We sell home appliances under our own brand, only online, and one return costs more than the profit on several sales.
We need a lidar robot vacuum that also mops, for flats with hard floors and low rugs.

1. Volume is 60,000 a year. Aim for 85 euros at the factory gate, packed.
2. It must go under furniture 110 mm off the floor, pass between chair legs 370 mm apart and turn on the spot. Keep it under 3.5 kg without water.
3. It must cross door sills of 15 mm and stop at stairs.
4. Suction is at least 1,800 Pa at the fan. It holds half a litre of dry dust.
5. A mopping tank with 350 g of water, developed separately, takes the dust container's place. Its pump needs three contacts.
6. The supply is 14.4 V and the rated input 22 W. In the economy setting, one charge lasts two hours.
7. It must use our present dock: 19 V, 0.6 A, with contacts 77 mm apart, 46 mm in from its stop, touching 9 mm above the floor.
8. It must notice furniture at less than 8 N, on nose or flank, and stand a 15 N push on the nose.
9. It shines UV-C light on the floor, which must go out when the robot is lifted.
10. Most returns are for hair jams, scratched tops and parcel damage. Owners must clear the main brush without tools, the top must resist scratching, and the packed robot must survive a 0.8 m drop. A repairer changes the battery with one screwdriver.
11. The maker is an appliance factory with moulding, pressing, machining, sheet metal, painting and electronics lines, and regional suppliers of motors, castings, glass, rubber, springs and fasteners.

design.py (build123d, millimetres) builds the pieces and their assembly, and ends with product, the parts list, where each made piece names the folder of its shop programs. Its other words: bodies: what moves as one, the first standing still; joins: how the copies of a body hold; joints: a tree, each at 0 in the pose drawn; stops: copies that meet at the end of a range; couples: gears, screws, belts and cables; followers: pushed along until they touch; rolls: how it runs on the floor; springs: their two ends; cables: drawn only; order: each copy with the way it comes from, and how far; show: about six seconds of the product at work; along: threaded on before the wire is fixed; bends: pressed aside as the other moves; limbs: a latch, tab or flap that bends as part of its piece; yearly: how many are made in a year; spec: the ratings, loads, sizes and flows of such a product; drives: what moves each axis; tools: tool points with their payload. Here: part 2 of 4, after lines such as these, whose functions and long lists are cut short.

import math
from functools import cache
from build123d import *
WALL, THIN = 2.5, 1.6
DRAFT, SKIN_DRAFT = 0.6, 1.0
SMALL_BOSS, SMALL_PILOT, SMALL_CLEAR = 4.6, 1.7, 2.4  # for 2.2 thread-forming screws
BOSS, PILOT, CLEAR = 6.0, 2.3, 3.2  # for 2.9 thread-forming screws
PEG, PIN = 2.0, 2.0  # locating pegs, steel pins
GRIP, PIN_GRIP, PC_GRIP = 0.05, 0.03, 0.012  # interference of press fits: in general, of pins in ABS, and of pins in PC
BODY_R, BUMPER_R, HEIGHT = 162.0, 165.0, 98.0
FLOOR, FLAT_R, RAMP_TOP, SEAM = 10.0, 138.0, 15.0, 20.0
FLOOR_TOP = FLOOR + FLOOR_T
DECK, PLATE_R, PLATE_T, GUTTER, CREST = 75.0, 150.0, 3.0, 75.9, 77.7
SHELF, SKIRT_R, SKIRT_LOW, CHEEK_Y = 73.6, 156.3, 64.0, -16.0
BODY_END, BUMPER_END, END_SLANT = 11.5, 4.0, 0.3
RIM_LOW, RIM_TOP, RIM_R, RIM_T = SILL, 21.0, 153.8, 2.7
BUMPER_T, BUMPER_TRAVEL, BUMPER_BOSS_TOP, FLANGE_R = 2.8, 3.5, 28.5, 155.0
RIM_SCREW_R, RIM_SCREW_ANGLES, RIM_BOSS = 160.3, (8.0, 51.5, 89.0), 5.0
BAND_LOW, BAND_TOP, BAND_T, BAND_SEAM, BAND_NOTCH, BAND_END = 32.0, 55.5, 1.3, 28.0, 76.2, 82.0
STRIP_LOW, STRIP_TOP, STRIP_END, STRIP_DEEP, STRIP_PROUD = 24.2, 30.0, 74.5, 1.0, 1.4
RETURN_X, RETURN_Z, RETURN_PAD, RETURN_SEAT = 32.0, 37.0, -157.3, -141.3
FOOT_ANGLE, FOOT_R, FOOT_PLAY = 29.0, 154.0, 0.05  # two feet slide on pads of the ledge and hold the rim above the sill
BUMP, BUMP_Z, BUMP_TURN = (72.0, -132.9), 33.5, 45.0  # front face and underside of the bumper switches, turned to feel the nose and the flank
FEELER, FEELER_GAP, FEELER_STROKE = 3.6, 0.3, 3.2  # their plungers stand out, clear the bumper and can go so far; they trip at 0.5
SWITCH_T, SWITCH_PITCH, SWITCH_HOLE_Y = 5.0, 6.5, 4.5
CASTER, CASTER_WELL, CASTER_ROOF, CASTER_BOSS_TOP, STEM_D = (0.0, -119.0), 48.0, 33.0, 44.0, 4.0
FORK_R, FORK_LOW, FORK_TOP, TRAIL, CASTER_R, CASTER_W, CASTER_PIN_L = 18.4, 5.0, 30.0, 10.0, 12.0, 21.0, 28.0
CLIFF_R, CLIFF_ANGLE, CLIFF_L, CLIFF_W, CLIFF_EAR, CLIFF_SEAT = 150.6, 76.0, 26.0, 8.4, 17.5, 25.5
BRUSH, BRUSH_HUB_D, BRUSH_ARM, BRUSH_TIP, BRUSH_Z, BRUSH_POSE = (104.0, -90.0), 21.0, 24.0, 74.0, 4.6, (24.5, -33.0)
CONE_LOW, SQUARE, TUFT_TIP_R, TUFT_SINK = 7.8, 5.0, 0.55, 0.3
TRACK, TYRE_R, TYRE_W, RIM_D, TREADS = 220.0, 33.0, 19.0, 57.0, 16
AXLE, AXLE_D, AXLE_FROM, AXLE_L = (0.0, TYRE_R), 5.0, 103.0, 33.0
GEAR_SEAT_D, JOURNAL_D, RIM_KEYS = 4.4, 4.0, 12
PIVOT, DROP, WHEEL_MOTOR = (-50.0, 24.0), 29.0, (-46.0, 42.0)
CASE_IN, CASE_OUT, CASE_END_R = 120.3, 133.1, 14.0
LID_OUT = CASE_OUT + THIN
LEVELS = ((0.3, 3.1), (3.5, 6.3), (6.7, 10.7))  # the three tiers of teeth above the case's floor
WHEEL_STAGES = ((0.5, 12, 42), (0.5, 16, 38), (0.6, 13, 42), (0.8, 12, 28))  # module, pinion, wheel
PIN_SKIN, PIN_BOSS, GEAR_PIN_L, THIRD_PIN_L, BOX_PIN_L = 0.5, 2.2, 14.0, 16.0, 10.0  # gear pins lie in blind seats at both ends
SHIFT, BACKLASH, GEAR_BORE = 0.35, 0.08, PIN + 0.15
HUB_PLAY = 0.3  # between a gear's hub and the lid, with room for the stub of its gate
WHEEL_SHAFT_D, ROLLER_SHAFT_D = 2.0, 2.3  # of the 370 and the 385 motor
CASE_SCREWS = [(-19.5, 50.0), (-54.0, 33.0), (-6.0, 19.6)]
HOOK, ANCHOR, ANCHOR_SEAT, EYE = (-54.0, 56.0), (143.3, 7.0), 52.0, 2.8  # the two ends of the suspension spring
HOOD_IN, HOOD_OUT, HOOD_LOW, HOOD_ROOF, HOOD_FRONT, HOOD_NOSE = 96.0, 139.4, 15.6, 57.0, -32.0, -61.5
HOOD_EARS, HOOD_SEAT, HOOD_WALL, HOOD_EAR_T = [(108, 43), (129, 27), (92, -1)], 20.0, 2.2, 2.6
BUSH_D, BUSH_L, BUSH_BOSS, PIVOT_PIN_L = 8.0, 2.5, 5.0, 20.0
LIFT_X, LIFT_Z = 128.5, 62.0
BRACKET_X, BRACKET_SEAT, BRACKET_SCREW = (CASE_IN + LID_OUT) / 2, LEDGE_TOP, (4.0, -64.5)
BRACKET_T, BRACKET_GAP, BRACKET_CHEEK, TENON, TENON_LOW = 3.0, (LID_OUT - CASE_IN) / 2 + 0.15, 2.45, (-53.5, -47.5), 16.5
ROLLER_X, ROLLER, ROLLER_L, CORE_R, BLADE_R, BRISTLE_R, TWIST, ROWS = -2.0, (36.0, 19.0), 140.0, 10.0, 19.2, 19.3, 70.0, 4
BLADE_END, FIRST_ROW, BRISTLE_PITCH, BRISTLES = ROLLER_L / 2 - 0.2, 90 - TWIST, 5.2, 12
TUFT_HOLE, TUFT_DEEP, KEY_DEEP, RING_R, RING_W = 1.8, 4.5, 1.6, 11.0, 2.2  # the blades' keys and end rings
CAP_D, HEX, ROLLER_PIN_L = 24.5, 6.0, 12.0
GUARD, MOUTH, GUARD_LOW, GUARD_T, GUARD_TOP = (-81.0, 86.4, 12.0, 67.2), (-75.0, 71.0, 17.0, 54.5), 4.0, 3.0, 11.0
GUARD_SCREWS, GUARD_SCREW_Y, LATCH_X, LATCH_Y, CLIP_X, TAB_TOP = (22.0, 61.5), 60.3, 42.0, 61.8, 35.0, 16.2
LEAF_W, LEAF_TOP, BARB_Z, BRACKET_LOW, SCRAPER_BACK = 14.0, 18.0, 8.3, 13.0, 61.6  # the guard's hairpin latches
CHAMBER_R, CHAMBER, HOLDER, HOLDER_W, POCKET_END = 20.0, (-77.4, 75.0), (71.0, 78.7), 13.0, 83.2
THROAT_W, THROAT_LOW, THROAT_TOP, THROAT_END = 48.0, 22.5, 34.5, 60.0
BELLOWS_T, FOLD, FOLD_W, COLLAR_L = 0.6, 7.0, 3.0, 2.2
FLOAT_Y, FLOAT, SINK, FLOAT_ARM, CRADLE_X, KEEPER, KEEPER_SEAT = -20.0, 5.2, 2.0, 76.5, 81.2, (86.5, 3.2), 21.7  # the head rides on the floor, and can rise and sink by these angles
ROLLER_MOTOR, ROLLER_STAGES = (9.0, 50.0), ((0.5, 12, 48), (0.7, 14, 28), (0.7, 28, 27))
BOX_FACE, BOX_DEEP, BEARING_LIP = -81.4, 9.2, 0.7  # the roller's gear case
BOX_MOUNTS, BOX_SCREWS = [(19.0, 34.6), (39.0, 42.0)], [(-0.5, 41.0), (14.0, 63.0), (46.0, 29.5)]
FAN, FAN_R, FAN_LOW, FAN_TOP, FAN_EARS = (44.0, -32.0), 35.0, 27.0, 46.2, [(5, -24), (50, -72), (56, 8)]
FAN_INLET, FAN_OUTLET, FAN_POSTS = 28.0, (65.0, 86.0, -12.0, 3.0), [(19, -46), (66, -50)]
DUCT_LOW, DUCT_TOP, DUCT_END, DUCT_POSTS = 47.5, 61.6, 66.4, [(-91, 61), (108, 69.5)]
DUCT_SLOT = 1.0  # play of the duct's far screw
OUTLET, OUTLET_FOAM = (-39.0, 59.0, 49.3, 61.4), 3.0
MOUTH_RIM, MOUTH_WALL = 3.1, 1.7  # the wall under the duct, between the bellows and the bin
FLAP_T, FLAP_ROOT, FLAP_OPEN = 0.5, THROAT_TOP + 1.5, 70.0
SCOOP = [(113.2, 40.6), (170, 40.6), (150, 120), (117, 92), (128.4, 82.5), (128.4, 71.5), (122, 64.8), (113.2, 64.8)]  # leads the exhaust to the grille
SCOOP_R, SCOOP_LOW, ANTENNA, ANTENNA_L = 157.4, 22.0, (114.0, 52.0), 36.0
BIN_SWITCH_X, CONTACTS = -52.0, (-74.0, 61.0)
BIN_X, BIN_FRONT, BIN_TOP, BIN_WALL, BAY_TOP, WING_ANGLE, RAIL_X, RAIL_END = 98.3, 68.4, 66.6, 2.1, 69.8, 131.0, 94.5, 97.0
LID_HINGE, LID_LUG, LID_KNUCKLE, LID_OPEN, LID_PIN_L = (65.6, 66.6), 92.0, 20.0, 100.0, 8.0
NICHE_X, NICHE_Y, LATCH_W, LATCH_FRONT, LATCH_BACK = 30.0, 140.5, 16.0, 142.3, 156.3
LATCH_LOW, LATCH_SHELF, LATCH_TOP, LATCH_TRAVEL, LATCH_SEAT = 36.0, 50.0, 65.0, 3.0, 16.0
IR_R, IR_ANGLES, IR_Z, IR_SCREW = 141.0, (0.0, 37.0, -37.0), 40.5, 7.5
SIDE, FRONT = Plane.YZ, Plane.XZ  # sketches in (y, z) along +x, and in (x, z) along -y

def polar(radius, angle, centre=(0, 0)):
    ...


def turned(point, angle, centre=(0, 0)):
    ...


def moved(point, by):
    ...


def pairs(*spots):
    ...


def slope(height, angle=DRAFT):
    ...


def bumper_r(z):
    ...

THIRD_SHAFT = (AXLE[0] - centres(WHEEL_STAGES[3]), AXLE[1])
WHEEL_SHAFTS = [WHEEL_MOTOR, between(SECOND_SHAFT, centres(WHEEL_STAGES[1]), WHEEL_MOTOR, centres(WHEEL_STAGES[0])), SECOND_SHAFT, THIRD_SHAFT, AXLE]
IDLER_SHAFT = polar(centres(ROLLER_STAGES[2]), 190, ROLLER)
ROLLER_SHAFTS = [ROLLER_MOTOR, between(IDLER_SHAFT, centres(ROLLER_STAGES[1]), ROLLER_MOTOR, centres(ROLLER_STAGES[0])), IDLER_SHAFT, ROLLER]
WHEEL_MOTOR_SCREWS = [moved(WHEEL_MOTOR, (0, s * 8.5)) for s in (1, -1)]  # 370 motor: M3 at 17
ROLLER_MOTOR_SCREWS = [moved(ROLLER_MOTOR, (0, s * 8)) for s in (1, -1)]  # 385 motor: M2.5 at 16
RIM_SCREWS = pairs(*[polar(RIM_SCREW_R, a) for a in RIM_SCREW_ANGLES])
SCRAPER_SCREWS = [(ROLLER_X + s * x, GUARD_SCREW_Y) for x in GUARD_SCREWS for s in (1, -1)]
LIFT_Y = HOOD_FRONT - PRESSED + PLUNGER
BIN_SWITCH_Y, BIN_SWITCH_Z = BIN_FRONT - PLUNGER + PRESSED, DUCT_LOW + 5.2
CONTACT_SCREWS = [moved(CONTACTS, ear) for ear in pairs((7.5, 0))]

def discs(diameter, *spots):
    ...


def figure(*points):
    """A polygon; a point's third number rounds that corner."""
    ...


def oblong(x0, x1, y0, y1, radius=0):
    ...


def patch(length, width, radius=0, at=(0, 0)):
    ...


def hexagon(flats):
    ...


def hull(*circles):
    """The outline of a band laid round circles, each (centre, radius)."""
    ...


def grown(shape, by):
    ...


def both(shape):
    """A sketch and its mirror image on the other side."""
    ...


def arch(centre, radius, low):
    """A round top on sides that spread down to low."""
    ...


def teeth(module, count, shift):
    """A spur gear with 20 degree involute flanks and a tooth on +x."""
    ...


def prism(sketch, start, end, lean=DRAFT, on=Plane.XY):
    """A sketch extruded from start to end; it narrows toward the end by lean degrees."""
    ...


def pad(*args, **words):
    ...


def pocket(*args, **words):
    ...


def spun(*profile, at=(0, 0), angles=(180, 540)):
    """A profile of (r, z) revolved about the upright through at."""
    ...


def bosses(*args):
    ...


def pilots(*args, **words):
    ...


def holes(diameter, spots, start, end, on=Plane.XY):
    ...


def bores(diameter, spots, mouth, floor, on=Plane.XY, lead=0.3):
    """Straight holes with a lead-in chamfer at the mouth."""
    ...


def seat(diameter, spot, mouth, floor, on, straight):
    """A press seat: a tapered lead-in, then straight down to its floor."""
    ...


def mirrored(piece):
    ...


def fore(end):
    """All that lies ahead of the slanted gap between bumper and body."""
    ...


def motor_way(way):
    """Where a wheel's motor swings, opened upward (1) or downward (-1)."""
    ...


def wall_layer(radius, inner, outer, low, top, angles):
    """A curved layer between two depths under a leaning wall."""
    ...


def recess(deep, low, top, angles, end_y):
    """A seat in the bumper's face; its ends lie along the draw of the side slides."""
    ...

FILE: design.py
@cache
def make_bumper():
    flange = SHELF + 0.4
    with BuildPart() as part:
        add(spun((BUMPER_R, RIM_TOP), (bumper_r(CREST), CREST, 3.4), (BUMPER_R - 6, CREST, 2), (FLANGE_R + 1.4, GUTTER), (FLANGE_R, GUTTER), (FLANGE_R, flange + 0.5),
                 (bumper_r(flange) - BUMPER_T, flange, 1), (BUMPER_R - BUMPER_T, RIM_TOP), angles=(-100, 100)))
        add(prism(fore(BUMPER_END), RIM_TOP, HEIGHT), mode=Mode.INTERSECT)
        band_end, strip_end = (polar(bumper_r(top) - deep, end + 0.03)[1] for top, deep, end in ((BAND_TOP, BAND_T, BAND_END), (STRIP_TOP, STRIP_DEEP, STRIP_END)))
        add(recess(BAND_T, BAND_LOW - 0.05, BAND_TOP + 0.05, (-90, 90), band_end), mode=Mode.SUBTRACT)
        add([recess(BAND_T, STRIP_LOW - 0.05, BAND_LOW - 0.05, span, band_end) for span in ((BAND_NOTCH - 0.02, 90), (-90, 0.02 - BAND_NOTCH))], mode=Mode.SUBTRACT)
        add(recess(STRIP_DEEP, STRIP_LOW - 0.05, STRIP_TOP + 0.05, (-80, 80), strip_end), mode=Mode.SUBTRACT)
        # The wall's ends are eased for the inner slide
        wall = [(bumper_r(z) - BUMPER_T, z) for z in (BUMPER_BOSS_TOP + 0.3, flange - 1.2)]
        pocket(figure(*wall, *[(-x, z) for x, z in reversed(wall)]), 6, -BODY_END, -DRAFT, FRONT)
        # Sensor openings, screw bosses, feet, spring pegs and switch ribs
        for angle in IR_ANGLES:
            pocket(patch(22, 11, 2, (polar(BUMPER_R - 2, angle)[0], IR_Z + 5)), 100, BUMPER_R + 1, 0, FRONT)
        pad(discs(SMALL_BOSS + 0.2, *RIM_SCREWS), BUMPER_BOSS_TOP, RIM_TOP)
        pilots(RIM_SCREWS, RIM_TOP, BUMPER_BOSS_TOP - 1.2)
        pad(both(Rot(0, 0, FOOT_ANGLE) * oblong(-THIN / 2, THIN / 2, 2 - BUMPER_R, -FOOT_R)), BUMPER_BOSS_TOP, RIM_TOP)
        inside = spun((0, RIM_TOP), (BUMPER_R - 2, RIM_TOP), (bumper_r(DECK) - 2, DECK), (0, DECK))
        add(prism(discs(7.6, *pairs((RETURN_X, RETURN_Z))), BUMPER_R, -RETURN_PAD, 2, FRONT) & inside)
        pad(discs(4.4, *pairs((RETURN_X, RETURN_Z))), -RETURN_PAD, -RETURN_PAD - 4, 5, FRONT)
        face = [moved(BUMP, turned((u, -FEELER - FEELER_GAP), BUMP_TURN)) for u in (-5.5, 2.5)]
        ribs = both(figure(*face, (face[1][0] + 0.5, -160), (face[0][0] - 0.5, -160)))
        add(prism(ribs, 0, HEIGHT, 0) & prism(patch(200, 2, at=(0, BUMP_Z + SWITCH_T / 2)), 150, 130, 1, FRONT) & inside)
    return part.part


def make_front_window():
    with BuildPart() as part:
        add(wall_layer(bumper_r, BAND_T - 0.05, 0, BAND_LOW + 0.05, BAND_TOP - 0.05, (-BAND_SEAM + 0.02, BAND_SEAM - 0.02)))
    return part.part


WINDOW_TURN = (BAND_SEAM + BAND_END) / 2


def make_left_window():
    """Drawn about its own middle; a tab runs down behind the buffer strip's end."""
    end = BAND_END - WINDOW_TURN - 0.02
    with BuildPart() as part:
        add(wall_layer(bumper_r, BAND_T - 0.05, 0, STRIP_LOW + 0.05, BAND_TOP - 0.05, (-end, end)))
        pocket(figure((0, 0), polar(300, -60), polar(300, BAND_NOTCH - WINDOW_TURN + 0.02)), 0, BAND_LOW + 0.05, 0)
    return part.part


def make_right_window():
    return mirrored(make_left_window())


def make_buffer_strip():
    inner, outer = bumper_r(STRIP_LOW) - STRIP_DEEP + 0.03, bumper_r(STRIP_LOW) + STRIP_PROUD
    with BuildPart() as part:
        add(spun((inner, STRIP_LOW), (outer, STRIP_LOW, 0.9), (outer - 0.1, STRIP_TOP, 0.9), (inner - 0.1, STRIP_TOP), angles=(-STRIP_END, STRIP_END)))
    return part.part


def make_bumper_rim():
    plate = RIM_LOW + RIM_T
    with BuildPart() as part:
        add(spun((RIM_R, RIM_LOW), (BUMPER_R - 0.15, RIM_LOW, 1), (BUMPER_R, RIM_TOP), (BUMPER_R - 2.4, RIM_TOP), (BUMPER_R - 2.5, plate), (RIM_R, plate), angles=(-100, 100)))
        add(prism(fore(BUMPER_END), RIM_TOP, 0, SKIN_DRAFT), mode=Mode.INTERSECT)
        for angle, length, out in ((0, 35, 160.8), (CLIFF_ANGLE + 0.6, 37, 159.6), (-CLIFF_ANGLE - 0.6, 37, 159.6), (49, 24, 156), (-49, 24, 156)):
            notch = figure((-length / 2 - 4, -148), (-length / 2, -out, 3), (length / 2, -out, 3), (length / 2 + 4, -148))
            pocket(Rot(0, 0, angle) * notch, RIM_LOW, plate + 1, 0)
        pad(discs(RIM_BOSS, *RIM_SCREWS), plate - 0.5, RIM_TOP)
        holes(4.5, RIM_SCREWS, RIM_LOW, RIM_LOW + 1.9)
        pilots(RIM_SCREWS, RIM_LOW + 1.9, RIM_TOP, SMALL_CLEAR)
    return part.part


def coil(outer, wire, length):
    with BuildPart() as part:
        pad(discs(outer) - discs(outer - 2 * wire), 0, length, 0)
    return part.part


# Outside diameter, wire and fitted length of the coil springs
RETURN_COIL = (6.0, 0.4, RETURN_SEAT - RETURN_PAD)
WHEEL_COIL = (6.5, 0.8, ANCHOR[1] - HOOK[0] - 2 * EYE)
LATCH_COIL = (13.5, 0.8, LATCH_LOW - LATCH_SEAT)


def make_bumper_spring():
    return coil(*RETURN_COIL)

def make_wheel_spring():
    return coil(*WHEEL_COIL)


def make_latch_spring():
    return coil(*LATCH_COIL)


# Drive wheels

THIRD_PIN_FROM = CASE_IN + PIN_SKIN + GEAR_PIN_L - THIRD_PIN_L


def tip_r(module, count, shift):
    return module * (count / 2 + 1 + shift)


def case_outline(inset=0.0):
    gears = [(shaft, tip_r(m, large, -SHIFT) + 2.3 - inset) for shaft, (m, _, large) in zip(WHEEL_SHAFTS[1:4], WHEEL_STAGES)]
    return hull((AXLE, CASE_END_R - inset), (WHEEL_MOTOR, CASE_END_R - inset), (PIVOT, 5.2 - inset), *gears)


def case_ears():
    return discs(SMALL_BOSS + 0.2, *CASE_SCREWS)


def finger_outline():
    """Meets the housing's roof and trips the lift switch when the wheel has dropped."""
    dropped = [(HOOD_FRONT, 48), (HOOD_FRONT, LIFT_Z + 4), (HOOD_FRONT - 3, LIFT_Z + 4), (HOOD_FRONT - 4, 48)]
    return figure(*[turned(p, DROP, PIVOT) for p in dropped])


@cache
def make_left_gear_case():
    floor = CASE_IN + THIN
    with BuildPart() as part:
        add([prism(outline, CASE_OUT, CASE_IN, on=SIDE) for outline in (case_outline(), case_ears(), finger_outline())])
        add(prism(case_outline(THIN), CASE_OUT, floor, on=SIDE) - prism(case_ears() + discs(9.4, PIVOT) + discs(6.4, moved(CASE_SCREWS[1], (-1.5, 0))), CASE_OUT, floor, -DRAFT, SIDE), mode=Mode.SUBTRACT)
        pad(discs(11.4, AXLE), CASE_IN, CASE_IN - BUSH_BOSS, on=SIDE)
        bores(BUSH_D - GRIP, [AXLE], CASE_IN - BUSH_BOSS, CASE_IN - BUSH_BOSS + BUSH_L, SIDE)  # 5 x 8 bush
        pocket(discs(AXLE_D + 0.8, AXLE), CASE_IN - BUSH_BOSS + BUSH_L, floor, on=SIDE)
        pad(discs(PIN + 2.2, *WHEEL_SHAFTS[1:3]), floor, floor + PIN_BOSS, on=SIDE)
        bores(PIN - PIN_GRIP, WHEEL_SHAFTS[1:3], floor + PIN_BOSS, CASE_IN + PIN_SKIN, SIDE)
        pad(discs(PIN + 3, THIRD_SHAFT), CASE_IN, THIRD_PIN_FROM - 0.8, 0, SIDE)
        bores(PIN - PIN_GRIP, [THIRD_SHAFT], floor, THIRD_PIN_FROM, SIDE)
        holes(6.6, [WHEEL_MOTOR], CASE_IN, floor, SIDE)
        holes(CLEAR, WHEEL_MOTOR_SCREWS, CASE_IN, floor, SIDE)
        pilots([PIVOT], CASE_OUT, CASE_IN, 3.25, SIDE)
        pilots(CASE_SCREWS, CASE_OUT, CASE_OUT - 10, on=SIDE)
    return part.part


def make_right_gear_case():
    return mirrored(make_left_gear_case())


@cache
def make_left_gear_lid():
    outline = case_outline() + case_ears() + hull((HOOK, 4.5), (WHEEL_MOTOR, 12))
    with BuildPart() as part:
        pad(outline, CASE_OUT, LID_OUT, 0, SIDE)
        pad(outline & oblong(-70, CASE_SCREWS[0][0] - 2.6, CASE_SCREWS[1][1] + 2.6, 70), LID_OUT, LID_OUT + 1.4, 0, SIDE)  # takes the spring's pull to the two front screws
        lap = (case_outline(THIN + 0.15) - case_outline(THIN + 1.15)) & oblong(-70, -38, 37, 70)  # laps into the case
        pad(lap, CASE_OUT, CASE_OUT - 1.2, 0, SIDE)
        pad(discs(11.4, AXLE), LID_OUT, LID_OUT + 1.8, 0, SIDE)
        bores(BUSH_D - GRIP, [AXLE], CASE_OUT, CASE_OUT + BUSH_L, SIDE)  # 4 x 8 bush
        holes(JOURNAL_D + 0.6, [AXLE], CASE_OUT, LID_OUT + 2, SIDE)
        pad(discs(PIN + 2.4, *WHEEL_SHAFTS[1:4]), LID_OUT, LID_OUT + 1.2, 0, SIDE)
        bores(PIN + 0.05, WHEEL_SHAFTS[1:4], CASE_OUT, CASE_IN + PIN_SKIN + GEAR_PIN_L + 0.1, SIDE, 0.4)
        holes(SMALL_CLEAR, CASE_SCREWS, CASE_OUT, LID_OUT, SIDE)
        holes(3.2, [PIVOT], CASE_OUT, LID_OUT, SIDE)
        pad(discs(SMALL_BOSS + 0.2, HOOK), LID_OUT, ANCHOR[0] + 1.5, on=SIDE)  # the spring's eye lies on this stud
        gussets = hull((HOOK, 1), (polar(10, 70, HOOK), 1)) + hull((HOOK, 1), (polar(10, 5, HOOK), 1))
        add(prism(gussets, LID_OUT, ANCHOR[0], on=SIDE) & SIDE.location * spun((0, LID_OUT), (10, LID_OUT), (10, LID_OUT + 1.2), (3, LID_OUT + 4.8), (0, LID_OUT + 4.8), at=HOOK))
        pilots([HOOK], ANCHOR[0] + 1.5, CASE_OUT + 1, on=SIDE)
    return part.part


def make_right_gear_lid():
    return mirrored(make_left_gear_lid())


def gear(tiers, height, foot=PIN_BOSS):
    """Rings of teeth, each (module, count, shift, from, to), on a hub that reaches from the pin's boss to the lid."""
    with BuildPart() as part:
        for module, count, shift, low, top in tiers:
            pad(teeth(module, count, shift), low, top, 0)
        low, top = min(t[3] for t in tiers), max(t[4] for t in tiers)
        if low > foot:
            pad(discs(4), low, foot + 0.1, 2)
        else:
            pocket(discs(PIN + 2.8), low, foot + 0.1, 2)
        pad(discs(4), top, height - HUB_PLAY, 2)
        bores(GEAR_BORE, [(0, 0)], foot + 0.1, height)
    return part.part


CASE_DEEP = CASE_OUT - CASE_IN - THIN


def motor_pinion(stage, shaft):
    with BuildPart() as part:
        pad(teeth(*stage[:2], SHIFT), 0, 4, 0)
        bores(shaft - GRIP, [(0, 0)], 0, 4)
    return part.part


def make_pinion():
    return motor_pinion(WHEEL_STAGES[0], WHEEL_SHAFT_D)


def make_first_gear():
    (m1, _, wheel), (m2, pinion, _) = WHEEL_STAGES[:2]
    return gear([(m1, wheel, -SHIFT, *LEVELS[0]), (m2, pinion, SHIFT, LEVELS[0][1], LEVELS[1][1] + 0.2)], CASE_DEEP)


def make_second_gear():
    (m1, _, wheel), (m2, pinion, _) = WHEEL_STAGES[1:3]
    return gear([(m1, wheel, -SHIFT, *LEVELS[1]), (m2, pinion, SHIFT, LEVELS[1][1], LEVELS[2][1])], CASE_DEEP)


def make_third_gear():
    (m1, _, wheel), (m2, pinion, _) = WHEEL_STAGES[2:]
    return gear([(m1, wheel, -SHIFT, LEVELS[2][0], LEVELS[2][1] - 0.4), (m2, pinion, SHIFT, LEVELS[0][0], LEVELS[2][0])], CASE_DEEP, 0)


def make_output_gear():
    module, _, count = WHEEL_STAGES[3]
    with BuildPart() as part:
        pad(teeth(module, count, -SHIFT), LEVELS[0][0], LEVELS[1][1], 0)
        pad(discs(8), 0.1, LEVELS[0][0], 0)
        pocket(discs(15.4) - discs(9.4), LEVELS[1][1], LEVELS[0][1] - 0.4, 2)
        bores(GEAR_SEAT_D - GRIP, [(0, 0)], 0.1, LEVELS[1][1], lead=0.2)
    return part.part


def pin_profile(diameter, length):
    r, point = diameter / 2, 0.08 * diameter
    return [(0, 0), (r - point, 0), (r, 1.75 * point), (r, length - point), (r - point, length), (0, length)]


def knurled_pin(diameter, length):
    """Its knurl is rolled on and not drawn"""
    with BuildPart() as part:
        add(spun(*pin_profile(diameter, length)))
    return part.part


GEAR_SEAT = [CASE_IN + THIN - AXLE_FROM + level for level in (0.1, LEVELS[1][1])]


def axle_profile():
    """Stepped down, so that the gear's knurl passes the inner bush and the gear stops on a shoulder."""
    (start, end), r, seat_r, tip_r = GEAR_SEAT, AXLE_D / 2, GEAR_SEAT_D / 2, JOURNAL_D / 2
    return [*pin_profile(AXLE_D, AXLE_L)[:3], (r, start - 0.1), (r - 0.1, start), (seat_r, start), (seat_r, end), (tip_r, end + 0.6), *pin_profile(JOURNAL_D, AXLE_L)[3:]]


def make_axle():
    """Knurled where the wheel is moulded on and the output gear is pressed on; the knurls are not drawn"""
    with BuildPart() as part:
        add(spun(*axle_profile()))
    return part.part


def wheel_body():
    """About its axle; +z points outboard."""
    r, half, hub = RIM_D / 2, TYRE_W / 2, CASE_IN - BUSH_BOSS - 0.2 - TRACK / 2
    with BuildPart() as part:
        add(spun((0, -half), (r - 0.2, -half), (r, 0), (r - 0.2, half), (r - 2, half), (r - 2.3, 2 - half), (5.1, 2 - half), (4.9, hub), (0, hub)))
        pad(Sketch([Rot(0, 0, 60 * k) * oblong(4.5, r - 1.5, -0.8, 0.8).face() for k in range(6)]), 1.5 - half, 0)
        # A ring and cross ribs key the tyre
        add(spun((r - 1, -1), (r + 1, -0.7), (r + 1, 0.7), (r - 1, 1)))
        keys = Sketch([Rot(0, 0, 360 * (k + 0.5) / RIM_KEYS) * oblong(r - 1, r + 0.9, -0.8, 0.8).face() for k in range(RIM_KEYS)])
        add([prism(keys, 0, side * (half - 2)) for side in (1, -1)])
    return part.part


def axle_in_wheel():
    return Pos(0, 0, AXLE_FROM - TRACK / 2) * make_axle()


def make_wheel():
    with BuildPart() as part:
        add(wheel_body())
        add(axle_in_wheel(), mode=Mode.SUBTRACT)
    return part.part


def make_tyre():
    """Moulded onto the wheel. The gaps between its bars run right across, so that they hook over a sill's edge."""
    r, half, pitch = RIM_D / 2 - 1, TYRE_W / 2, 360 / TREADS
    with BuildPart() as part:
        add(spun((r, -half), (TYRE_R, -half, 0.8), (TYRE_R, half, 0.8), (r, half)))
        add(wheel_body(), mode=Mode.SUBTRACT)
        groove = figure((TYRE_R - 2.4, -1.9), (TYRE_R + 1, -2.8), (TYRE_R + 1, 2.8), (TYRE_R - 2.4, 1.9)).face()
        pocket(Sketch([Rot(0, 0, pitch * (k + 0.5)) * groove for k in range(TREADS)]), -half, half, 0)
    return part.part


def make_pivot_pin():
    return knurled_pin(3, PIVOT_PIN_L)


def make_pivot_bracket():
    """About the middle of the gear case. A tenon under each eye takes the wheel's pull; the screws only hold it down."""
    outer, top, nose = BRACKET_GAP + BRACKET_CHEEK, PIVOT[1] + 4, BRACKET_SCREW[1] - 3.5
    with BuildPart() as part:
        pad(oblong(-outer, outer, nose, PIVOT[0] - 7, 1), BRACKET_SEAT, BRACKET_SEAT + BRACKET_T, 0)
        cheek = figure((nose + 2, BRACKET_SEAT), (PIVOT[0] + 4.2, BRACKET_SEAT), (PIVOT[0] + 4, top, 3.5), (nose + 7, top, 3), (nose + 2.1, BRACKET_SEAT + 4))
        add(prism(cheek, -20, 20, 0, SIDE) & prism(both(oblong(BRACKET_GAP, outer, -80, -30)), BRACKET_SEAT, top + 1))
        pad(both(oblong(BRACKET_GAP, outer, *TENON)), BRACKET_SEAT, TENON_LOW, 2)
        holes(3 - GRIP, [PIVOT], -20, 20, SIDE)
        holes(SMALL_CLEAR, pairs(BRACKET_SCREW), BRACKET_SEAT, top)
    return part.part


def hood_body(inset):
    """The wheel housing as a solid: an arch over the tyre, a nose round the motor, and a box over the gear case."""
    low, wall = HOOD_LOW - bool(inset), HOOD_WALL
    with BuildPart() as part:
        pad(arch(AXLE, TYRE_R + 2 + wall - inset, low), 80, 140, 0, SIDE)
        add(prism(oblong(HOOD_IN + inset, CASE_IN + 0.8 + wall - inset, HOOD_FRONT, 60), low, HEIGHT), mode=Mode.INTERSECT)
        pad(oblong(HOOD_IN + inset, CASE_IN - 0.3 + 2 * inset, HOOD_NOSE + inset, -10), low, HOOD_ROOF + wall - inset)
        pad(oblong(CASE_IN - (0.1 if inset else 2), HOOD_OUT + 0.3 - inset, HOOD_FRONT - slope(HOOD_ROOF - low) - 30 * bool(inset), 22 - inset), low, HOOD_ROOF + wall - inset)
        pad(oblong(HOOD_OUT - 6, ANCHOR[0] + 3.4 - inset, ANCHOR[1] - 5 + inset, ANCHOR[1] + 5 - inset), low, ANCHOR_SEAT - inset)
    return part.part


@cache
def make_left_wheel_housing():
    ear_top = HOOD_SEAT + HOOD_EAR_T
    with BuildPart() as part:
        add(hood_body(0))
        pad(hood_ears(), HOOD_SEAT, ear_top, 0)
        add([hood_body(HOOD_WALL), *hood_notches()], mode=Mode.SUBTRACT)
        holes(CLEAR, HOOD_EARS, HOOD_SEAT, ear_top)
        add(prism(oblong(CASE_IN + 3, LID_OUT - 1, -1.2, 1.2), HOOD_ROOF + 1, AXLE[1]) - prism(case_outline(-0.02), CASE_IN, LID_OUT, 0, SIDE))  # the gear case bears on this rib
        switch = [(LIFT_X + s * SWITCH_PITCH / 2, LIFT_Y + SWITCH_HOLE_Y) for s in (-1, 1)]
        bosses(switch[:1], HOOD_ROOF + 1, LIFT_Z)
        bosses(switch[1:], HOOD_ROOF + 1, LIFT_Z, 3.6)
        pad(discs(PEG, switch[1]), LIFT_Z, LIFT_Z + 1.8, 0)
        pilots(switch[:1], LIFT_Z, HOOD_ROOF)
        bosses([ANCHOR], ANCHOR_SEAT - 1, HOOK[1] + 1.5)
        pilots([ANCHOR], HOOK[1] + 1.5, ANCHOR_SEAT - 1.8)
    return part.part


def hood_ears():
    reach = [(0, -7.5), (0, -6), (5, 0)]
    return Sketch([hull((ear, 4), (moved(ear, to), 4.5)).face() for ear, to in zip(HOOD_EARS, reach)])


def hood_notches():
    """The wall is open under each ear, and over the motor and the pivot bracket."""
    bracket = oblong(BRACKET_X - BRACKET_GAP - BRACKET_CHEEK - 2.2, BRACKET_X, HOOD_NOSE - 2, HOOD_NOSE + 4)
    return [prism(grown(hood_ears(), 0.1), HOOD_LOW - 1, HOOD_SEAT, SKIN_DRAFT), prism(bracket, HOOD_LOW - 1, PIVOT[1] + 4.6, SKIN_DRAFT), prism(motor_way(-1), HOOD_IN - 1, HOOD_IN + 4, 0, SIDE)]


def make_right_wheel_housing():
    return mirrored(make_left_wheel_housing())


# Caster and side brushes

def fork_body(inset):
    return spun((0, FORK_LOW + inset), (FORK_R - 0.3 - inset, FORK_LOW + inset, 9 - inset), (FORK_R - inset, FORK_TOP + bool(inset)), (0, FORK_TOP + bool(inset)))


def fork_tunnel(grow):
    half = CASTER_W / 2 + 0.7 + grow
    return prism(oblong(-half, half, TRAIL - CASTER_R - 1.2 - grow, 40, 3 + grow), 0, 2 * CASTER_R + 0.8 + grow)


def make_caster_fork():
    with BuildPart() as part:
        add(fork_body(0))
        hollow = prism(oblong(-20, 20, -20, 5.5), FORK_TOP + 1, FORK_LOW) + prism(patch(50, 50), 2 * CASTER_R, FORK_TOP + 1, 0)
        add([(fork_body(THIN) & hollow) - fork_tunnel(THIN), fork_tunnel(0)], mode=Mode.SUBTRACT)
        bosses([(0, 0)], 2 * CASTER_R + 1, CASTER_ROOF - 0.05, 8.4)
        holes(STEM_D - GRIP, [(0, 0)], 2 * CASTER_R + 2, CASTER_ROOF)
        holes(3 - GRIP, [(TRAIL, CASTER_R)], -20, 20, SIDE)
    return part.part


def make_caster_roller():
    half = CASTER_W / 2
    with BuildPart() as part:
        with BuildSketch(FRONT):
            with BuildLine():
                ThreePointArc((CASTER_R - 2.2, -half + 0.5), (CASTER_R, 0), (CASTER_R - 2.2, half - 0.5))
                Polyline((CASTER_R - 2.2, half - 0.5), (CASTER_R - 3.4, half - 0.5), (CASTER_R - 3.6, 1), (3.6, 1), (3.4, half), (1.7, half), (1.6, 0),
                         (1.7, -half), (3.4, -half), (3.6, -1), (CASTER_R - 3.6, -1), (CASTER_R - 3.4, -half + 0.5), (CASTER_R - 2.2, -half + 0.5))
            make_face()
        revolve(axis=Axis.Z)
    return part.part


def make_caster_pin():
    return knurled_pin(3, CASTER_PIN_L)


STEM_L = CASTER_BOSS_TOP + 0.2 - (2 * CASTER_R + 2)


def make_caster_stem():
    r = STEM_D / 2
    with BuildPart() as part:
        add(spun((0, 0), (r - 0.4, 0), (r, 0.7), (r, STEM_L), (3.5, STEM_L), (3.5, STEM_L + 1.4, 0.4), (0, STEM_L + 1.4)))
    return part.part


def tuft_root():
    return prism(patch(3.8, 2, 0.9, (0, BRUSH_Z)), BRUSH_ARM - 8, BRUSH_ARM + 1.5, 0, FRONT)


def make_brush_hub():
    """One arm points to -y."""
    low, top = BRUSH_Z - 2, CONE_LOW - 0.4
    with BuildPart() as part:
        add(spun((0, low), (BRUSH_HUB_D / 2, low, 1), (BRUSH_HUB_D / 2, top), (BRUSH_HUB_D / 2 - 1.6, top), (BRUSH_HUB_D / 2 - 1.6, BRUSH_Z + 0.2), (4.6, BRUSH_Z + 0.2), (4.4, FLOOR + 0.5), (0, FLOOR + 0.5)))
        add([Rot(0, 0, 120 * k) * prism(patch(5.6, 4, 0.8, (0, BRUSH_Z)), BRUSH_HUB_D / 2 - 1.2, BRUSH_ARM, 0, FRONT) for k in range(3)])
        add([Rot(0, 0, 120 * k) * tuft_root() for k in range(3)], mode=Mode.SUBTRACT)
        pocket(patch(SQUARE + 0.15, SQUARE + 0.15), FLOOR + 0.5, low + 3.4)
        holes(5.6, [(0, 0)], low, low + 1.9)
        holes(SMALL_CLEAR, [(0, 0)], low, FLOOR)
    return part.part


# Main roller

def box_outline(grow=0.0):
    first, idler = (tip_r(m, large, -SHIFT) + 2.3 for m, _, large in ROLLER_STAGES[:2])
    return hull((ROLLER, 12.8 + grow), (ROLLER_MOTOR, 14 + grow), (ROLLER_SHAFTS[1], first + grow), (IDLER_SHAFT, idler + grow))


def chamber_body(inset):
    """The roller housing as a solid: the chamber, and the pocket for the bearing holder."""
    low, wall = GUARD_LOW + GUARD_T + 0.1 - bool(inset), THIN - inset
    with BuildPart() as part:
        pad(arch(ROLLER, CHAMBER_R + wall, low), -100, 100, 0, SIDE)
        add(prism(oblong(CHAMBER[0] - wall - 0.3, CHAMBER[1] + wall + 0.3, 0, 80), low, HEIGHT), mode=Mode.INTERSECT)
        half = HOLDER_W / 2 + 0.25 + wall
        pad(oblong(CHAMBER[1] - 5, POCKET_END + wall, ROLLER[0] - half, ROLLER[0] + half), low, ROLLER[1] + HOLDER_W / 2 + 0.05 + wall)
    return part.part


def throat_outline(grow):
    return oblong(ROLLER_X - THROAT_W / 2 - grow, ROLLER_X + THROAT_W / 2 + grow, THROAT_LOW - grow, THROAT_TOP + grow, 5 + grow)


def throat_way():
    return prism(throat_outline(0), -THROAT_END, -ROLLER[0], SKIN_DRAFT, FRONT)


def catch_tabs():
    """The ledges that the guard's front clips hook over; they land on the chassis when the head has sunk."""
    return Sketch([oblong(x - 8, x + 8, GUARD[2] - 3.5, ROLLER[0] - CHAMBER_R - 0.8).face() for x in (ROLLER_X - CLIP_X, ROLLER_X + CLIP_X)])


TAB_LOW = FLOOR_TOP + slope(GUARD[2] - 0.6 - FLOAT_Y, SINK)


def latch_bracket(x, end):
    """Reaches over the scraper and down beside a latch; the barb lies on its foot."""
    wall, back, low, top = ROLLER[0] + CHAMBER_R + 0.8, GUARD[3] + 0.1, BARB_Z - 2.7, BRACKET_LOW + 4.6
    inner, outer = x + end * (LEAF_W / 2 + 3.4), x + end * (LEAF_W / 2 + 5.5)
    side_view = figure((wall, BRACKET_LOW), (back - 3.1, BRACKET_LOW), (back - 3, low), (back, low), (back - 0.15, top - 2), (back - 2, top), (wall, top))
    with BuildPart() as part:
        add(prism(side_view, -100, 100, 0, SIDE) & prism(oblong(inner, outer, 0, 100), low, top + 1))
        pad(oblong(x + end * (LEAF_W / 2 + 0.4), outer - end * 0.5, LATCH_Y + 4.05, back - 0.05), low, BARB_Z - 0.05, 0)
    return part.part


def float_arms():
    return both(oblong(FLOAT_ARM - 3.2, FLOAT_ARM, FLOAT_Y - 3, ROLLER[0] - CHAMBER_R - 0.8))


@cache
def make_roller_housing():
    low, end = GUARD_LOW + GUARD_T + 0.1, CHAMBER[0] - THIN
    with BuildPart() as part:
        add(chamber_body(0))
        pad(throat_outline(THIN), -ROLLER[0], -THROAT_END, SKIN_DRAFT, FRONT)
        pad(float_arms(), ROLLER[1] - 2.9, ROLLER[1] + 2.9, 0)
        for side in (1, -1):
            pad(discs(5, (FLOAT_Y, ROLLER[1])), side * (FLOAT_ARM - 1), side * (CRADLE_X + 1.4), 0, SIDE)
            pad(discs(5.8, (FLOAT_Y, ROLLER[1])), side * (FLOAT_ARM - 1), side * (CRADLE_X - 1.5), 0, SIDE)
        pad(catch_tabs(), TAB_LOW, TAB_TOP, 0)
        add([latch_bracket(ROLLER_X + side * LATCH_X, end) for side in (1, -1) for end in (1, -1)])
        for spot in BOX_MOUNTS:
            add(prism(arch(spot, SMALL_BOSS / 2, ROLLER[1]), end, end + 8, 0, SIDE) & prism(oblong(end - 5, end + 7, 0, 80), ROLLER[1], HEIGHT))
            pad(discs(SMALL_BOSS, spot), BOX_FACE, end + 1, 0, SIDE)
        pad(patch(12, 2, at=(30, ROLLER[0])), ROLLER[1] + CHAMBER_R, DUCT_LOW - 5.05, 0)  # meets the duct at full lift
        add([chamber_body(THIN), throat_way()], mode=Mode.SUBTRACT)
        for side in (1, -1):
            pocket(oblong(ROLLER_X + side * CLIP_X - 5.5, ROLLER_X + side * CLIP_X + 5.5, GUARD[2] - 0.1, GUARD[2] + 2.2), FLOOR_TOP, TAB_TOP, 0)
        pocket(oblong(MOUTH[0] - 0.2, MOUTH[1] + 0.2, ROLLER[0], SCRAPER_BACK), low - 1, low + 1, 0)  # over the scraper
        holes(18.3, [ROLLER], end - 1, CHAMBER[0] + 1, SIDE)
        pilots(BOX_MOUNTS, BOX_FACE, BOX_FACE + 6, on=SIDE)
    return part.part


def make_pivot_keeper():
    """About the middle between its screw and its peg; the trunnion lies under -x."""
    with BuildPart() as part:
        pad(oblong(CRADLE_X - 1.2 - KEEPER[0], 3.2, -6.6, 6.6, 2), 0, 1.8, 0)
        holes(SMALL_CLEAR - 0.1, [(0, KEEPER[1]), (0, -KEEPER[1])], 0, 2)
    return part.part


@cache
def make_roller_gear_case():
    rim, floor = BOX_FACE - BOX_DEEP, BOX_FACE - THIN
    ears = discs(SMALL_BOSS + 0.2, *BOX_SCREWS)
    with BuildPart() as part:
        pad(box_outline() + ears, rim, BOX_FACE, on=SIDE)
        pocket(box_outline(-THIN) - ears, rim, floor, on=SIDE)
        pad(discs(18.1, ROLLER), BOX_FACE, CHAMBER[0], on=SIDE)
        seat(15, ROLLER, floor, CHAMBER[0] - BEARING_LIP, SIDE, 4)  # 6700 bearing, shut in between this lip and the drive gear
        holes(13.4, [ROLLER], CHAMBER[0], floor, SIDE)
        pad(discs(PIN + 2.2, *ROLLER_SHAFTS[1:3]), floor, floor - PIN_BOSS, on=SIDE)
        bores(PIN - PIN_GRIP, ROLLER_SHAFTS[1:3], floor - PIN_BOSS, BOX_FACE - PIN_SKIN, SIDE)
        holes(10.2, [ROLLER_MOTOR], BOX_FACE, floor, SIDE)
        holes(2.7, ROLLER_MOTOR_SCREWS, BOX_FACE, floor, SIDE)
        holes(SMALL_CLEAR, BOX_MOUNTS, BOX_FACE, floor, SIDE)
        pilots(BOX_SCREWS, rim, rim + 7, on=SIDE)
    return part.part


def make_roller_gear_lid():
    rim = BOX_FACE - BOX_DEEP
    with BuildPart() as part:
        pad(box_outline() + discs(SMALL_BOSS + 0.2, *BOX_SCREWS), rim, rim - THIN, 0, SIDE)
        pad(discs(PIN + 2.4, *ROLLER_SHAFTS[1:3]), rim - THIN, rim - THIN - 0.6, 0, SIDE)
        bores(PIN + 0.05, ROLLER_SHAFTS[1:3], rim, BOX_FACE - PIN_SKIN - BOX_PIN_L - 0.1, SIDE, 0.4)
        bores(3.2, [ROLLER], rim, rim - THIN, SIDE)
        holes(SMALL_CLEAR, BOX_SCREWS, rim, rim - THIN, SIDE)
    return part.part


BOX_ROOM = BOX_DEEP - THIN
BOX_TIER = (LEVELS[1][0], BOX_ROOM - 0.4)


def make_roller_pinion():
    return motor_pinion(ROLLER_STAGES[0], ROLLER_SHAFT_D)


def make_roller_first_gear():
    (m1, _, wheel), (m2, pinion, _) = ROLLER_STAGES[:2]
    return gear([(m1, wheel, -SHIFT, *LEVELS[0]), (m2, pinion, SHIFT, LEVELS[0][1], BOX_TIER[1])], BOX_ROOM)


def make_roller_idler():
    module, _, count = ROLLER_STAGES[1]
    return gear([(module, count, -SHIFT, *BOX_TIER)], BOX_ROOM)


def make_roller_drive_gear():
    """Its hub runs in the 6700 bearing and has the roller's hexagon socket."""
    module, _, count = ROLLER_STAGES[2]
    mouth = BOX_FACE - THIN - CHAMBER[0] - 0.2
    shoulder = mouth + 0.2 + BEARING_LIP + 4
    with BuildPart() as part:
        pad(teeth(module, count, SHIFT), *BOX_TIER, 0)
        add(spun((0, mouth), (4.7, mouth), (5.02, mouth + 0.5), (5.02, shoulder), (5.6, shoulder), (5.8, BOX_TIER[1]), (3, BOX_TIER[1]), (3, BOX_ROOM - 0.1), (1.5, BOX_ROOM - 0.1), (1.5, BOX_ROOM + THIN), (0, BOX_ROOM + THIN)))
        pocket(hexagon(HEX + 0.3), mouth, BOX_TIER[1] - 2)
    return part.part


def row_places(offset, step=1):
    """Places (angle, z) along the chevron rows; offset is 0 under the blades and 0.5 between them."""
    levels = [BRISTLE_PITCH * (k + 0.5) for k in range(0, BRISTLES, step)]
    return [(FIRST_ROW + 360 * (row + offset) / ROWS + TWIST * z / BLADE_END, side * z) for row in range(ROWS) for z in levels for side in (1, -1)]


def radial(angle, z):
    """A place on the roller's axis whose z points outward."""
    return Pos(0, 0, z) * Rot(0, 0, angle) * Rot(0, 90, 0)


BRISTLE_PLACES, KEY_PLACES = row_places(0.5), row_places(0, 3)


def blade_keys():
    """The drilled blind holes that the blades' material fills."""
    r, floor = TUFT_HOLE / 2, CORE_R - KEY_DEEP
    key = spun((0, floor - slope(r, 31)), (r, floor), (r, CORE_R + 0.4), (0, CORE_R + 0.4))
    return [radial(*place) * key for place in KEY_PLACES]


def core_tube():
    """Along z from its middle. Each end has two opposite notches for its cap's keys."""
    half = ROLLER_L / 2
    end = [(CORE_R - 2.8, half - 7), (CORE_R - 2, half - 5.5), (CORE_R - 2, half), (CORE_R, half)]
    with BuildPart() as part:
        add(spun((CORE_R - 3.4, 0), *end, *[(r, -z) for r, z in reversed(end)]))
        for side in (1, -1):
            pocket(patch(30, 3.1) & discs(2 * CORE_R - 1.8), side * half, side * (half - 2.6), 0)
    return part.part


@cache
def make_roller_core():
    hole = prism(discs(TUFT_HOLE), CORE_R - TUFT_DEEP, CORE_R + 1, 0)
    with BuildPart() as part:
        add(core_tube())
        add([*[radial(*place) * hole for place in BRISTLE_PLACES], *blade_keys()], mode=Mode.SUBTRACT)
    return part.part

def roller_cap(flange):
    """Cemented into the core from z = 0 down; its flange lies above, and its skirt covers the blades' end ring."""
    with BuildPart() as part:
        add(spun((0, 0), (CORE_R - 3.8, 0), (CORE_R - 3.6, -5), (CORE_R - 2.4, -5), (CORE_R - 2.09, -4.4), (CORE_R - 2.03, 0), (RING_R + 0.05, 0), (RING_R + 0.1, -RING_W), (CAP_D / 2 - 0.05, -RING_W), (CAP_D / 2, 0), (CAP_D / 2 - 0.1, flange), (CAP_D / 2 - 1.5, flange), (CAP_D / 2 - 1.6, 1.8), (0, 1.8)))
        pad((patch(30, 2.9) & discs(2 * CORE_R - 2)) - discs(2 * CORE_R - 6), 0, -2.4, 0)
    return part.part


def make_drive_cap():
    peg = ROLLER_X - ROLLER_L / 2 - CHAMBER[0] + 3.8
    with BuildPart() as part:
        add(roller_cap(4.5))
        pad(hexagon(HEX + 0.1), 1, peg)
        pocket(discs(3), 0, peg - 1.6, 2)
    return part.part


def idle_cap_body():
    with BuildPart() as part:
        add(roller_cap(2.5))
        bosses([(0, 0)], 0, -5, 6.4)
        pad(discs(4.8), 1, HOLDER[0] - ROLLER_X - ROLLER_L / 2 + 0.5, 0)
    return part.part


def make_roller_pin():
    return knurled_pin(3, ROLLER_PIN_L)


def pin_in_cap():
    return Pos(0, 0, -4) * make_roller_pin()


def make_idle_cap():
    with BuildPart() as part:
        add(idle_cap_body())
        add(pin_in_cap(), mode=Mode.SUBTRACT)
    return part.part


def make_bearing_holder():
    length = HOLDER[1] - HOLDER[0]
    with BuildPart() as part:
        pad(patch(HOLDER_W, HOLDER_W, 3), 0, length)
        holes(10 - GRIP, [(0, 0)], 0, 4.5)  # 623 bearing
        holes(8, [(0, 0)], 0, length - THIN)
    return part.part


def chevron(section):
    """A section swept from the roller's middle to both ends, twisting back as it goes."""
    half = Solid.extrude_linear_with_rotation(section.face(), (0, 0, 0), (0, 0, BLADE_END), TWIST)
    return [half, half.mirror(Plane.XY)]


@cache
def four_blades():
    """They have flared feet, and a ring joins them at each end."""
    flank = [(CORE_R - 1, 2.4), (CORE_R + 0.2, 2.1), (CORE_R + 1.4, 1.1), (BLADE_R, 0.6)]
    blade = chevron(figure(*flank, *[(r, -w) for r, w in reversed(flank)]))
    with BuildPart() as part:
        add([Rot(0, 0, FIRST_ROW + 360 * k / ROWS) * half for k in range(ROWS) for half in blade])
        for z in (-33, 0, 33):
            pocket(discs(50) - discs(2 * BLADE_R - 9), z - 1.2, z + 1.2, 0)
        for side in (1, -1):
            pocket(discs(50), side * (BLADE_END - RING_W), side * ROLLER_L, 0)
            pad(discs(2 * RING_R), side * (BLADE_END - RING_W), side * BLADE_END, 0)
    return part.part


@cache
def make_roller_blade():
    """Moulded onto the core in one shot."""
    with BuildPart() as part:
        add(four_blades())
        holes(2 * CORE_R + 0.06, [(0, 0)], -ROLLER_L, ROLLER_L)
        add(blade_keys())
    return part.part


def guard_clip():
    """Side view of a front clip."""
    root, catch, top = GUARD_LOW + GUARD_T, TAB_TOP + 0.05, TAB_TOP + 2.2
    corners = [(0.08, root), (1.3, root), (1.05, top), (0.2, top), (-0.6, catch + 0.45), (-0.6, catch), (0.18, catch)]
    return figure(*[(GUARD[2] + y, z) for y, z in corners])


def guard_latch():
    """Side views of a hairpin leaf, whose free end a finger pushes forward, and of the barbs on its two edges."""
    root, bend, tip = GUARD_LOW + GUARD_T, LEAF_TOP - 1.1, GUARD_LOW + 0.3
    leaf = [(0, root), (0.14, LEAF_TOP, 1.2), (3.82, LEAF_TOP, 1.2), (3.97, tip), (2.97, tip), (2.83, bend, 0.4), (1.27, bend, 0.4), (1.15, root)]
    barb = [(2.93, BARB_Z), (4.75, BARB_Z), (4.75, BARB_Z + 0.4), (3.8, BARB_Z + 2.6), (2.95, BARB_Z + 2.6)]
    return [figure(*[(LATCH_Y + y, *rest) for y, *rest in corners]) for corners in (leaf, barb)]


@cache
def make_roller_guard():
    x0, x1, y0, y1 = GUARD
    plate = GUARD_LOW + GUARD_T
    clip, (leaf, barb) = guard_clip(), guard_latch()
    with BuildPart() as part:
        pad(oblong(*GUARD, 2), GUARD_TOP, GUARD_LOW, SKIN_DRAFT)
        chamfer(part.faces().sort_by(Axis.Z)[0].edges(), 0.9)
        pocket(oblong(x0 + 1.3, x1 - 1.3, y0 + 1.3, y1 - 1.3, 1), GUARD_TOP, plate, SKIN_DRAFT)
        pocket(oblong(*MOUTH), plate, GUARD_LOW, 0)
        pocket(patch(6, 12, at=(x0, ROLLER[0])), GUARD_TOP, GUARD_TOP - 1.5, 0)  # under the gear case's spigot
        pocket(patch(5, 12, 1, (MOUTH[0], ROLLER[0])), plate, plate - 1, 0)  # under the drive cap
        for side in (1, -1):
            x = ROLLER_X + side * CLIP_X
            pocket(oblong(x - 6.5, x + 6.5, y0 - 1, y0 + 3), GUARD_TOP, plate, 2)
            pad(clip, x - 5, x + 5, 0, SIDE)
            x = ROLLER_X + side * LATCH_X
            pocket(oblong(x - 13, x + 13, LATCH_Y + 1.1, y1 + 1), GUARD_LOW, GUARD_TOP, SKIN_DRAFT)
            add(prism(leaf, x - LEAF_W, x + LEAF_W, 0, SIDE) & prism(oblong(x - LEAF_W / 2, x + LEAF_W / 2, 0, 100), GUARD_LOW, LEAF_TOP + 1))
            for end in (1, -1):
                pad(barb, x + end * (LEAF_W / 2 - 0.1), x + end * (LEAF_W / 2 + 3), 0, SIDE)
            x = ROLLER_X + side * 55
            pad(oblong(x - 3, x + 3, y0 + 0.8, ROLLER[0] - CHAMBER_R - 2), plate, plate + 3)  # takes the scraper's drag to the housing
        pad(patch(2, 8, at=(HOLDER[1] - 2.2, ROLLER[0])), plate, ROLLER[1] - HOLDER_W / 2 + 0.02)  # under the bearing holder
        pad(patch(2, 8, at=(HOLDER[1] + 1.1, ROLLER[0])), plate, ROLLER[1] + 3)  # behind it
        holes(4.6, SCRAPER_SCREWS, GUARD_LOW, GUARD_LOW + 1.9)
        holes(SMALL_CLEAR, SCRAPER_SCREWS, GUARD_LOW, plate)
    return part.part


SCRAPER_Z = GUARD_LOW + GUARD_T


def make_scraper():
    back, edge = SCRAPER_BACK, MOUTH[3] - 0.1
    with BuildPart() as part:
        pad(figure((back, SCRAPER_Z), (back, SCRAPER_Z + 1), (edge - 0.6, SCRAPER_Z + 1), (edge - 4.4, 0.2), (edge - 3.5, 0), (edge, SCRAPER_Z)), MOUTH[0] + 0.3, MOUTH[1] - 0.3, 0, SIDE)
        holes(4, SCRAPER_SCREWS, SCRAPER_Z - 1, SCRAPER_Z + 2)
    return part.part


def make_scraper_bar():
    """Its collars seat on the guard, so that the screws squeeze the rubber by a fifth and no more."""
    low, top = SCRAPER_Z + 0.8, SCRAPER_Z + 6
    with BuildPart() as part:
        pad(oblong(MOUTH[0] + 4, MOUTH[1] - 4, GUARD_SCREW_Y - 1.9, SCRAPER_BACK, 1), low, low + 2.2, 0)
        bosses(SCRAPER_SCREWS, low, top, 4.4)
        pad(discs(3.9, *SCRAPER_SCREWS), low, SCRAPER_Z, 0)
        pilots(SCRAPER_SCREWS, SCRAPER_Z, top)
    return part.part


MOUTH_FACE = DUCT_END - MOUTH_WALL


def bellows_body(inset):
    """The bellows as a solid: a collar on the throat, one fold that rolls as the head floats, and a flange on the duct's wall."""
    collar, front = THIN - slope(THROAT_END - COLLAR_L - ROLLER[0], SKIN_DRAFT), THROAT_END + 0.1
    with BuildPart() as part:
        pad(throat_outline(FOLD - inset), -front - inset, -front - FOLD_W + inset, 0, FRONT)
        fillet([e for face in part.faces().filter_by(Axis.Y) for e in face.edges()], FOLD_W / 2 - 0.1 - inset)
        pad(throat_outline(collar + 0.8 * (not inset)), COLLAR_L - THROAT_END, -front - 1, 0, FRONT)
        pad(throat_outline(BELLOWS_T - inset), -front - 1, -MOUTH_FACE, 0, FRONT)
        if not inset:
            pad(throat_outline(MOUTH_RIM), 0.7 - MOUTH_FACE, -MOUTH_FACE, 0, FRONT)
    return part.part


def make_throat_seal():
    with BuildPart() as part:
        add(bellows_body(0))
        add(bellows_body(BELLOWS_T), mode=Mode.SUBTRACT)
    return part.part


# Air duct

def suction_way(grow=0.0):
    neck = [polar(20, -100, FAN), polar(20, 100, FAN), (OUTLET[1] + 0.5, -16), (OUTLET[1] + 0.5, 80), (OUTLET[0], 80), (OUTLET[0], 59, 6), (16.5, 27, 12), (16.5, -5, 12)]
    return grown(discs(42, FAN) + figure(*neck), grow)


def exhaust_way(grow=0.0):
    inner = OUTLET[1] + 2.6
    return grown(figure((inner, -14.5, 3), (89.5, -14.5, 3), (89.5, 41, 6), (138, 41, 3), (138, 63, 3), (inner, 63, 16)), grow)


def duct_outline():
    return (suction_way(1.8) + exhaust_way(1.8)) & oblong(-100, 160, -80, DUCT_END)


def scoop_outline(inset=0.0):
    return grown(figure(*SCOOP), -inset) & discs(2 * (SCOOP_R + 4 * inset))


def mouth_wall():
    """Hangs from the duct between the bellows and the bin, with a gusset at each end."""
    low, half, wide = THROAT_LOW - MOUTH_RIM, THROAT_W / 2 + MOUTH_RIM, THROAT_W / 2 + FOLD + 4
    edge = [(half, low, 3), (half + 0.3, THROAT_TOP - 5), (wide, THROAT_TOP), (wide + 0.3, DUCT_LOW + 1)]
    face = figure(*[(ROLLER_X + u, *rest) for u, *rest in edge], *[(ROLLER_X - u, *rest) for u, *rest in reversed(edge)])
    with BuildPart() as part:
        pad(face - throat_outline(0), -DUCT_END, 1 - MOUTH_FACE, 0, FRONT)
        add(prism(oblong(-100, 100, MOUTH_FACE - slope(DUCT_LOW + 1 - THROAT_LOW), 100), DUCT_LOW + 1, 0), mode=Mode.INTERSECT)
        gusset = figure((MOUTH_FACE + 1, THROAT_TOP + 1), (MOUTH_FACE + 1, DUCT_LOW + 1), (MOUTH_FACE - 8, DUCT_LOW + 1))
        for x in (ROLLER_X - wide + 1.5, ROLLER_X + wide - 1.5):
            add(prism(gusset, x - 2, x + 2, 0, SIDE) & prism(patch(1.4, 200, at=(x, 0)), DUCT_LOW + 1, THROAT_TOP))
    return part.part


@cache
def make_air_duct():
    floor = DUCT_LOW + THIN
    slot = Pos(*DUCT_POSTS[0]) * SlotCenterToCenter(DUCT_SLOT, SMALL_CLEAR)
    with BuildPart() as part:
        pad(duct_outline(), DUCT_LOW, DUCT_TOP)
        bar = oblong(DUCT_POSTS[0][0] - 4, OUTLET[0], 55, DUCT_END - 0.4, 2)
        ears = hull((DUCT_POSTS[1], 3.6), (moved(DUCT_POSTS[1], (0, -6)), 5)) + [hull((post, 3.6), (FAN, 14)) for post in FAN_POSTS]
        pad(bar + ears + scoop_outline(), DUCT_LOW, floor, 0)
        pad((scoop_outline(1.6) - scoop_outline(2.8)) & discs(2 * SCOOP_R - 4), DUCT_LOW, DUCT_LOW - 1.2, 0)  # locates the scoop
        add(mouth_wall())
        pad(oblong(DUCT_POSTS[0][0] + 4, OUTLET[0] + 8, 54.5, 56.1), DUCT_LOW, DUCT_LOW + 5)
        switch = [(BIN_SWITCH_X + s * SWITCH_PITCH / 2, BIN_SWITCH_Y - SWITCH_HOLE_Y) for s in (-1, 1)]
        bosses(switch[:1] + CONTACT_SCREWS, floor, BIN_SWITCH_Z)
        bosses(switch[1:], floor, BIN_SWITCH_Z, 3.6)
        pad(discs(PEG, switch[1]), BIN_SWITCH_Z, BIN_SWITCH_Z + 1.8, 0)
        pocket(suction_way(0.15) + exhaust_way(0.15), DUCT_TOP, floor)
        pocket(discs(FAN_INLET, FAN) + oblong(*FAN_OUTLET, 2) + oblong(116.5, 137, 44, 61.5, 2), DUCT_LOW, floor, 0)
        pocket(slot + discs(SMALL_CLEAR, *DUCT_POSTS[1:], *FAN_POSTS), DUCT_LOW, floor, 0)
        pilots(switch[:1] + CONTACT_SCREWS, BIN_SWITCH_Z, DUCT_LOW)
    return part.part


def make_exhaust_scoop():
    """Welded under the duct's outlet; its open side lies against the grille."""
    with BuildPart() as part:
        pad(scoop_outline(), DUCT_LOW, SCOOP_LOW)
        pocket(scoop_outline(1.5), DUCT_LOW, SCOOP_LOW + 1.5)
    return part.part


def make_duct_lid():
    with BuildPart() as part:
        pad(duct_outline(), DUCT_TOP, DUCT_TOP + 1.5, 0)
        pad(exhaust_way(-0.05) - exhaust_way(-1.15), DUCT_TOP, DUCT_TOP - 1, 0)  # locating lip
    return part.part


def fan_gasket_outline():
    x0, x1, y0, y1 = FAN_OUTLET
    return discs(FAN_INLET + 12, FAN) + oblong(x0 - 3.2, x1 + 3.2, y0 - 3.2, y1 + 3.2, 3) + hull((polar(17, 130, FAN), 5), ((x0, y0), 5)) - discs(FAN_INLET, FAN) - oblong(*FAN_OUTLET, 2)


def make_fan_gasket():
    with BuildPart() as part:
        pad(fan_gasket_outline(), 0, 2, 0)
    return part.part


def outlet_gasket_outline():
    length, width = OUTLET[1] - OUTLET[0], OUTLET[3] - OUTLET[2]
    return patch(length + 7, width + 7, 3) - patch(length - 0.4, width - 0.4, 1)


def make_outlet_gasket():
    with BuildPart() as part:
        pad(outlet_gasket_outline(), 0, OUTLET_FOAM, 0)
    return part.part


def make_mouth_gasket():
    with BuildPart() as part:
        pad(throat_outline(MOUTH_RIM) - throat_outline(0), 0, OUTLET_FOAM, 0)
    return part.part


# Bin

BIN_INSIDE = BIN_FRONT + 1.7 + slope(BIN_TOP - FLAP_ROOT)


def make_bin_flap():
    """Hangs inside the mouth on two straps: the air lifts it, and it falls shut when the fan stops."""
    half = THROAT_W / 2 + 1.5
    with BuildPart() as part:
        pad(oblong(ROLLER_X - half, ROLLER_X + half, THROAT_LOW - 1.2, FLAP_ROOT + 6, 2), 0, FLAP_T, 0)
        pocket(patch(2 * half - 10, 3, 1, (ROLLER_X, FLAP_ROOT + 1)), 0, FLAP_T, 0)
    return part.part


def bin_outline(inset=0.0):
    return discs(2 * (BODY_R - inset)) & oblong(-BIN_X + inset, BIN_X - inset, BIN_FRONT + inset, 200)


def niche_outline(grow=0.0):
    return oblong(-NICHE_X - grow, NICHE_X + grow, NICHE_Y - grow, 175, 3 + grow)


def hinge_lug(x0, x1):
    return prism(hull((LID_HINGE, 2.5), ((BIN_FRONT + 0.8, LID_HINGE[1] - 1), 0.6), ((BIN_FRONT + 0.8, LID_HINGE[1] - 2.6), 0.6)), x0, x1, 0, SIDE)
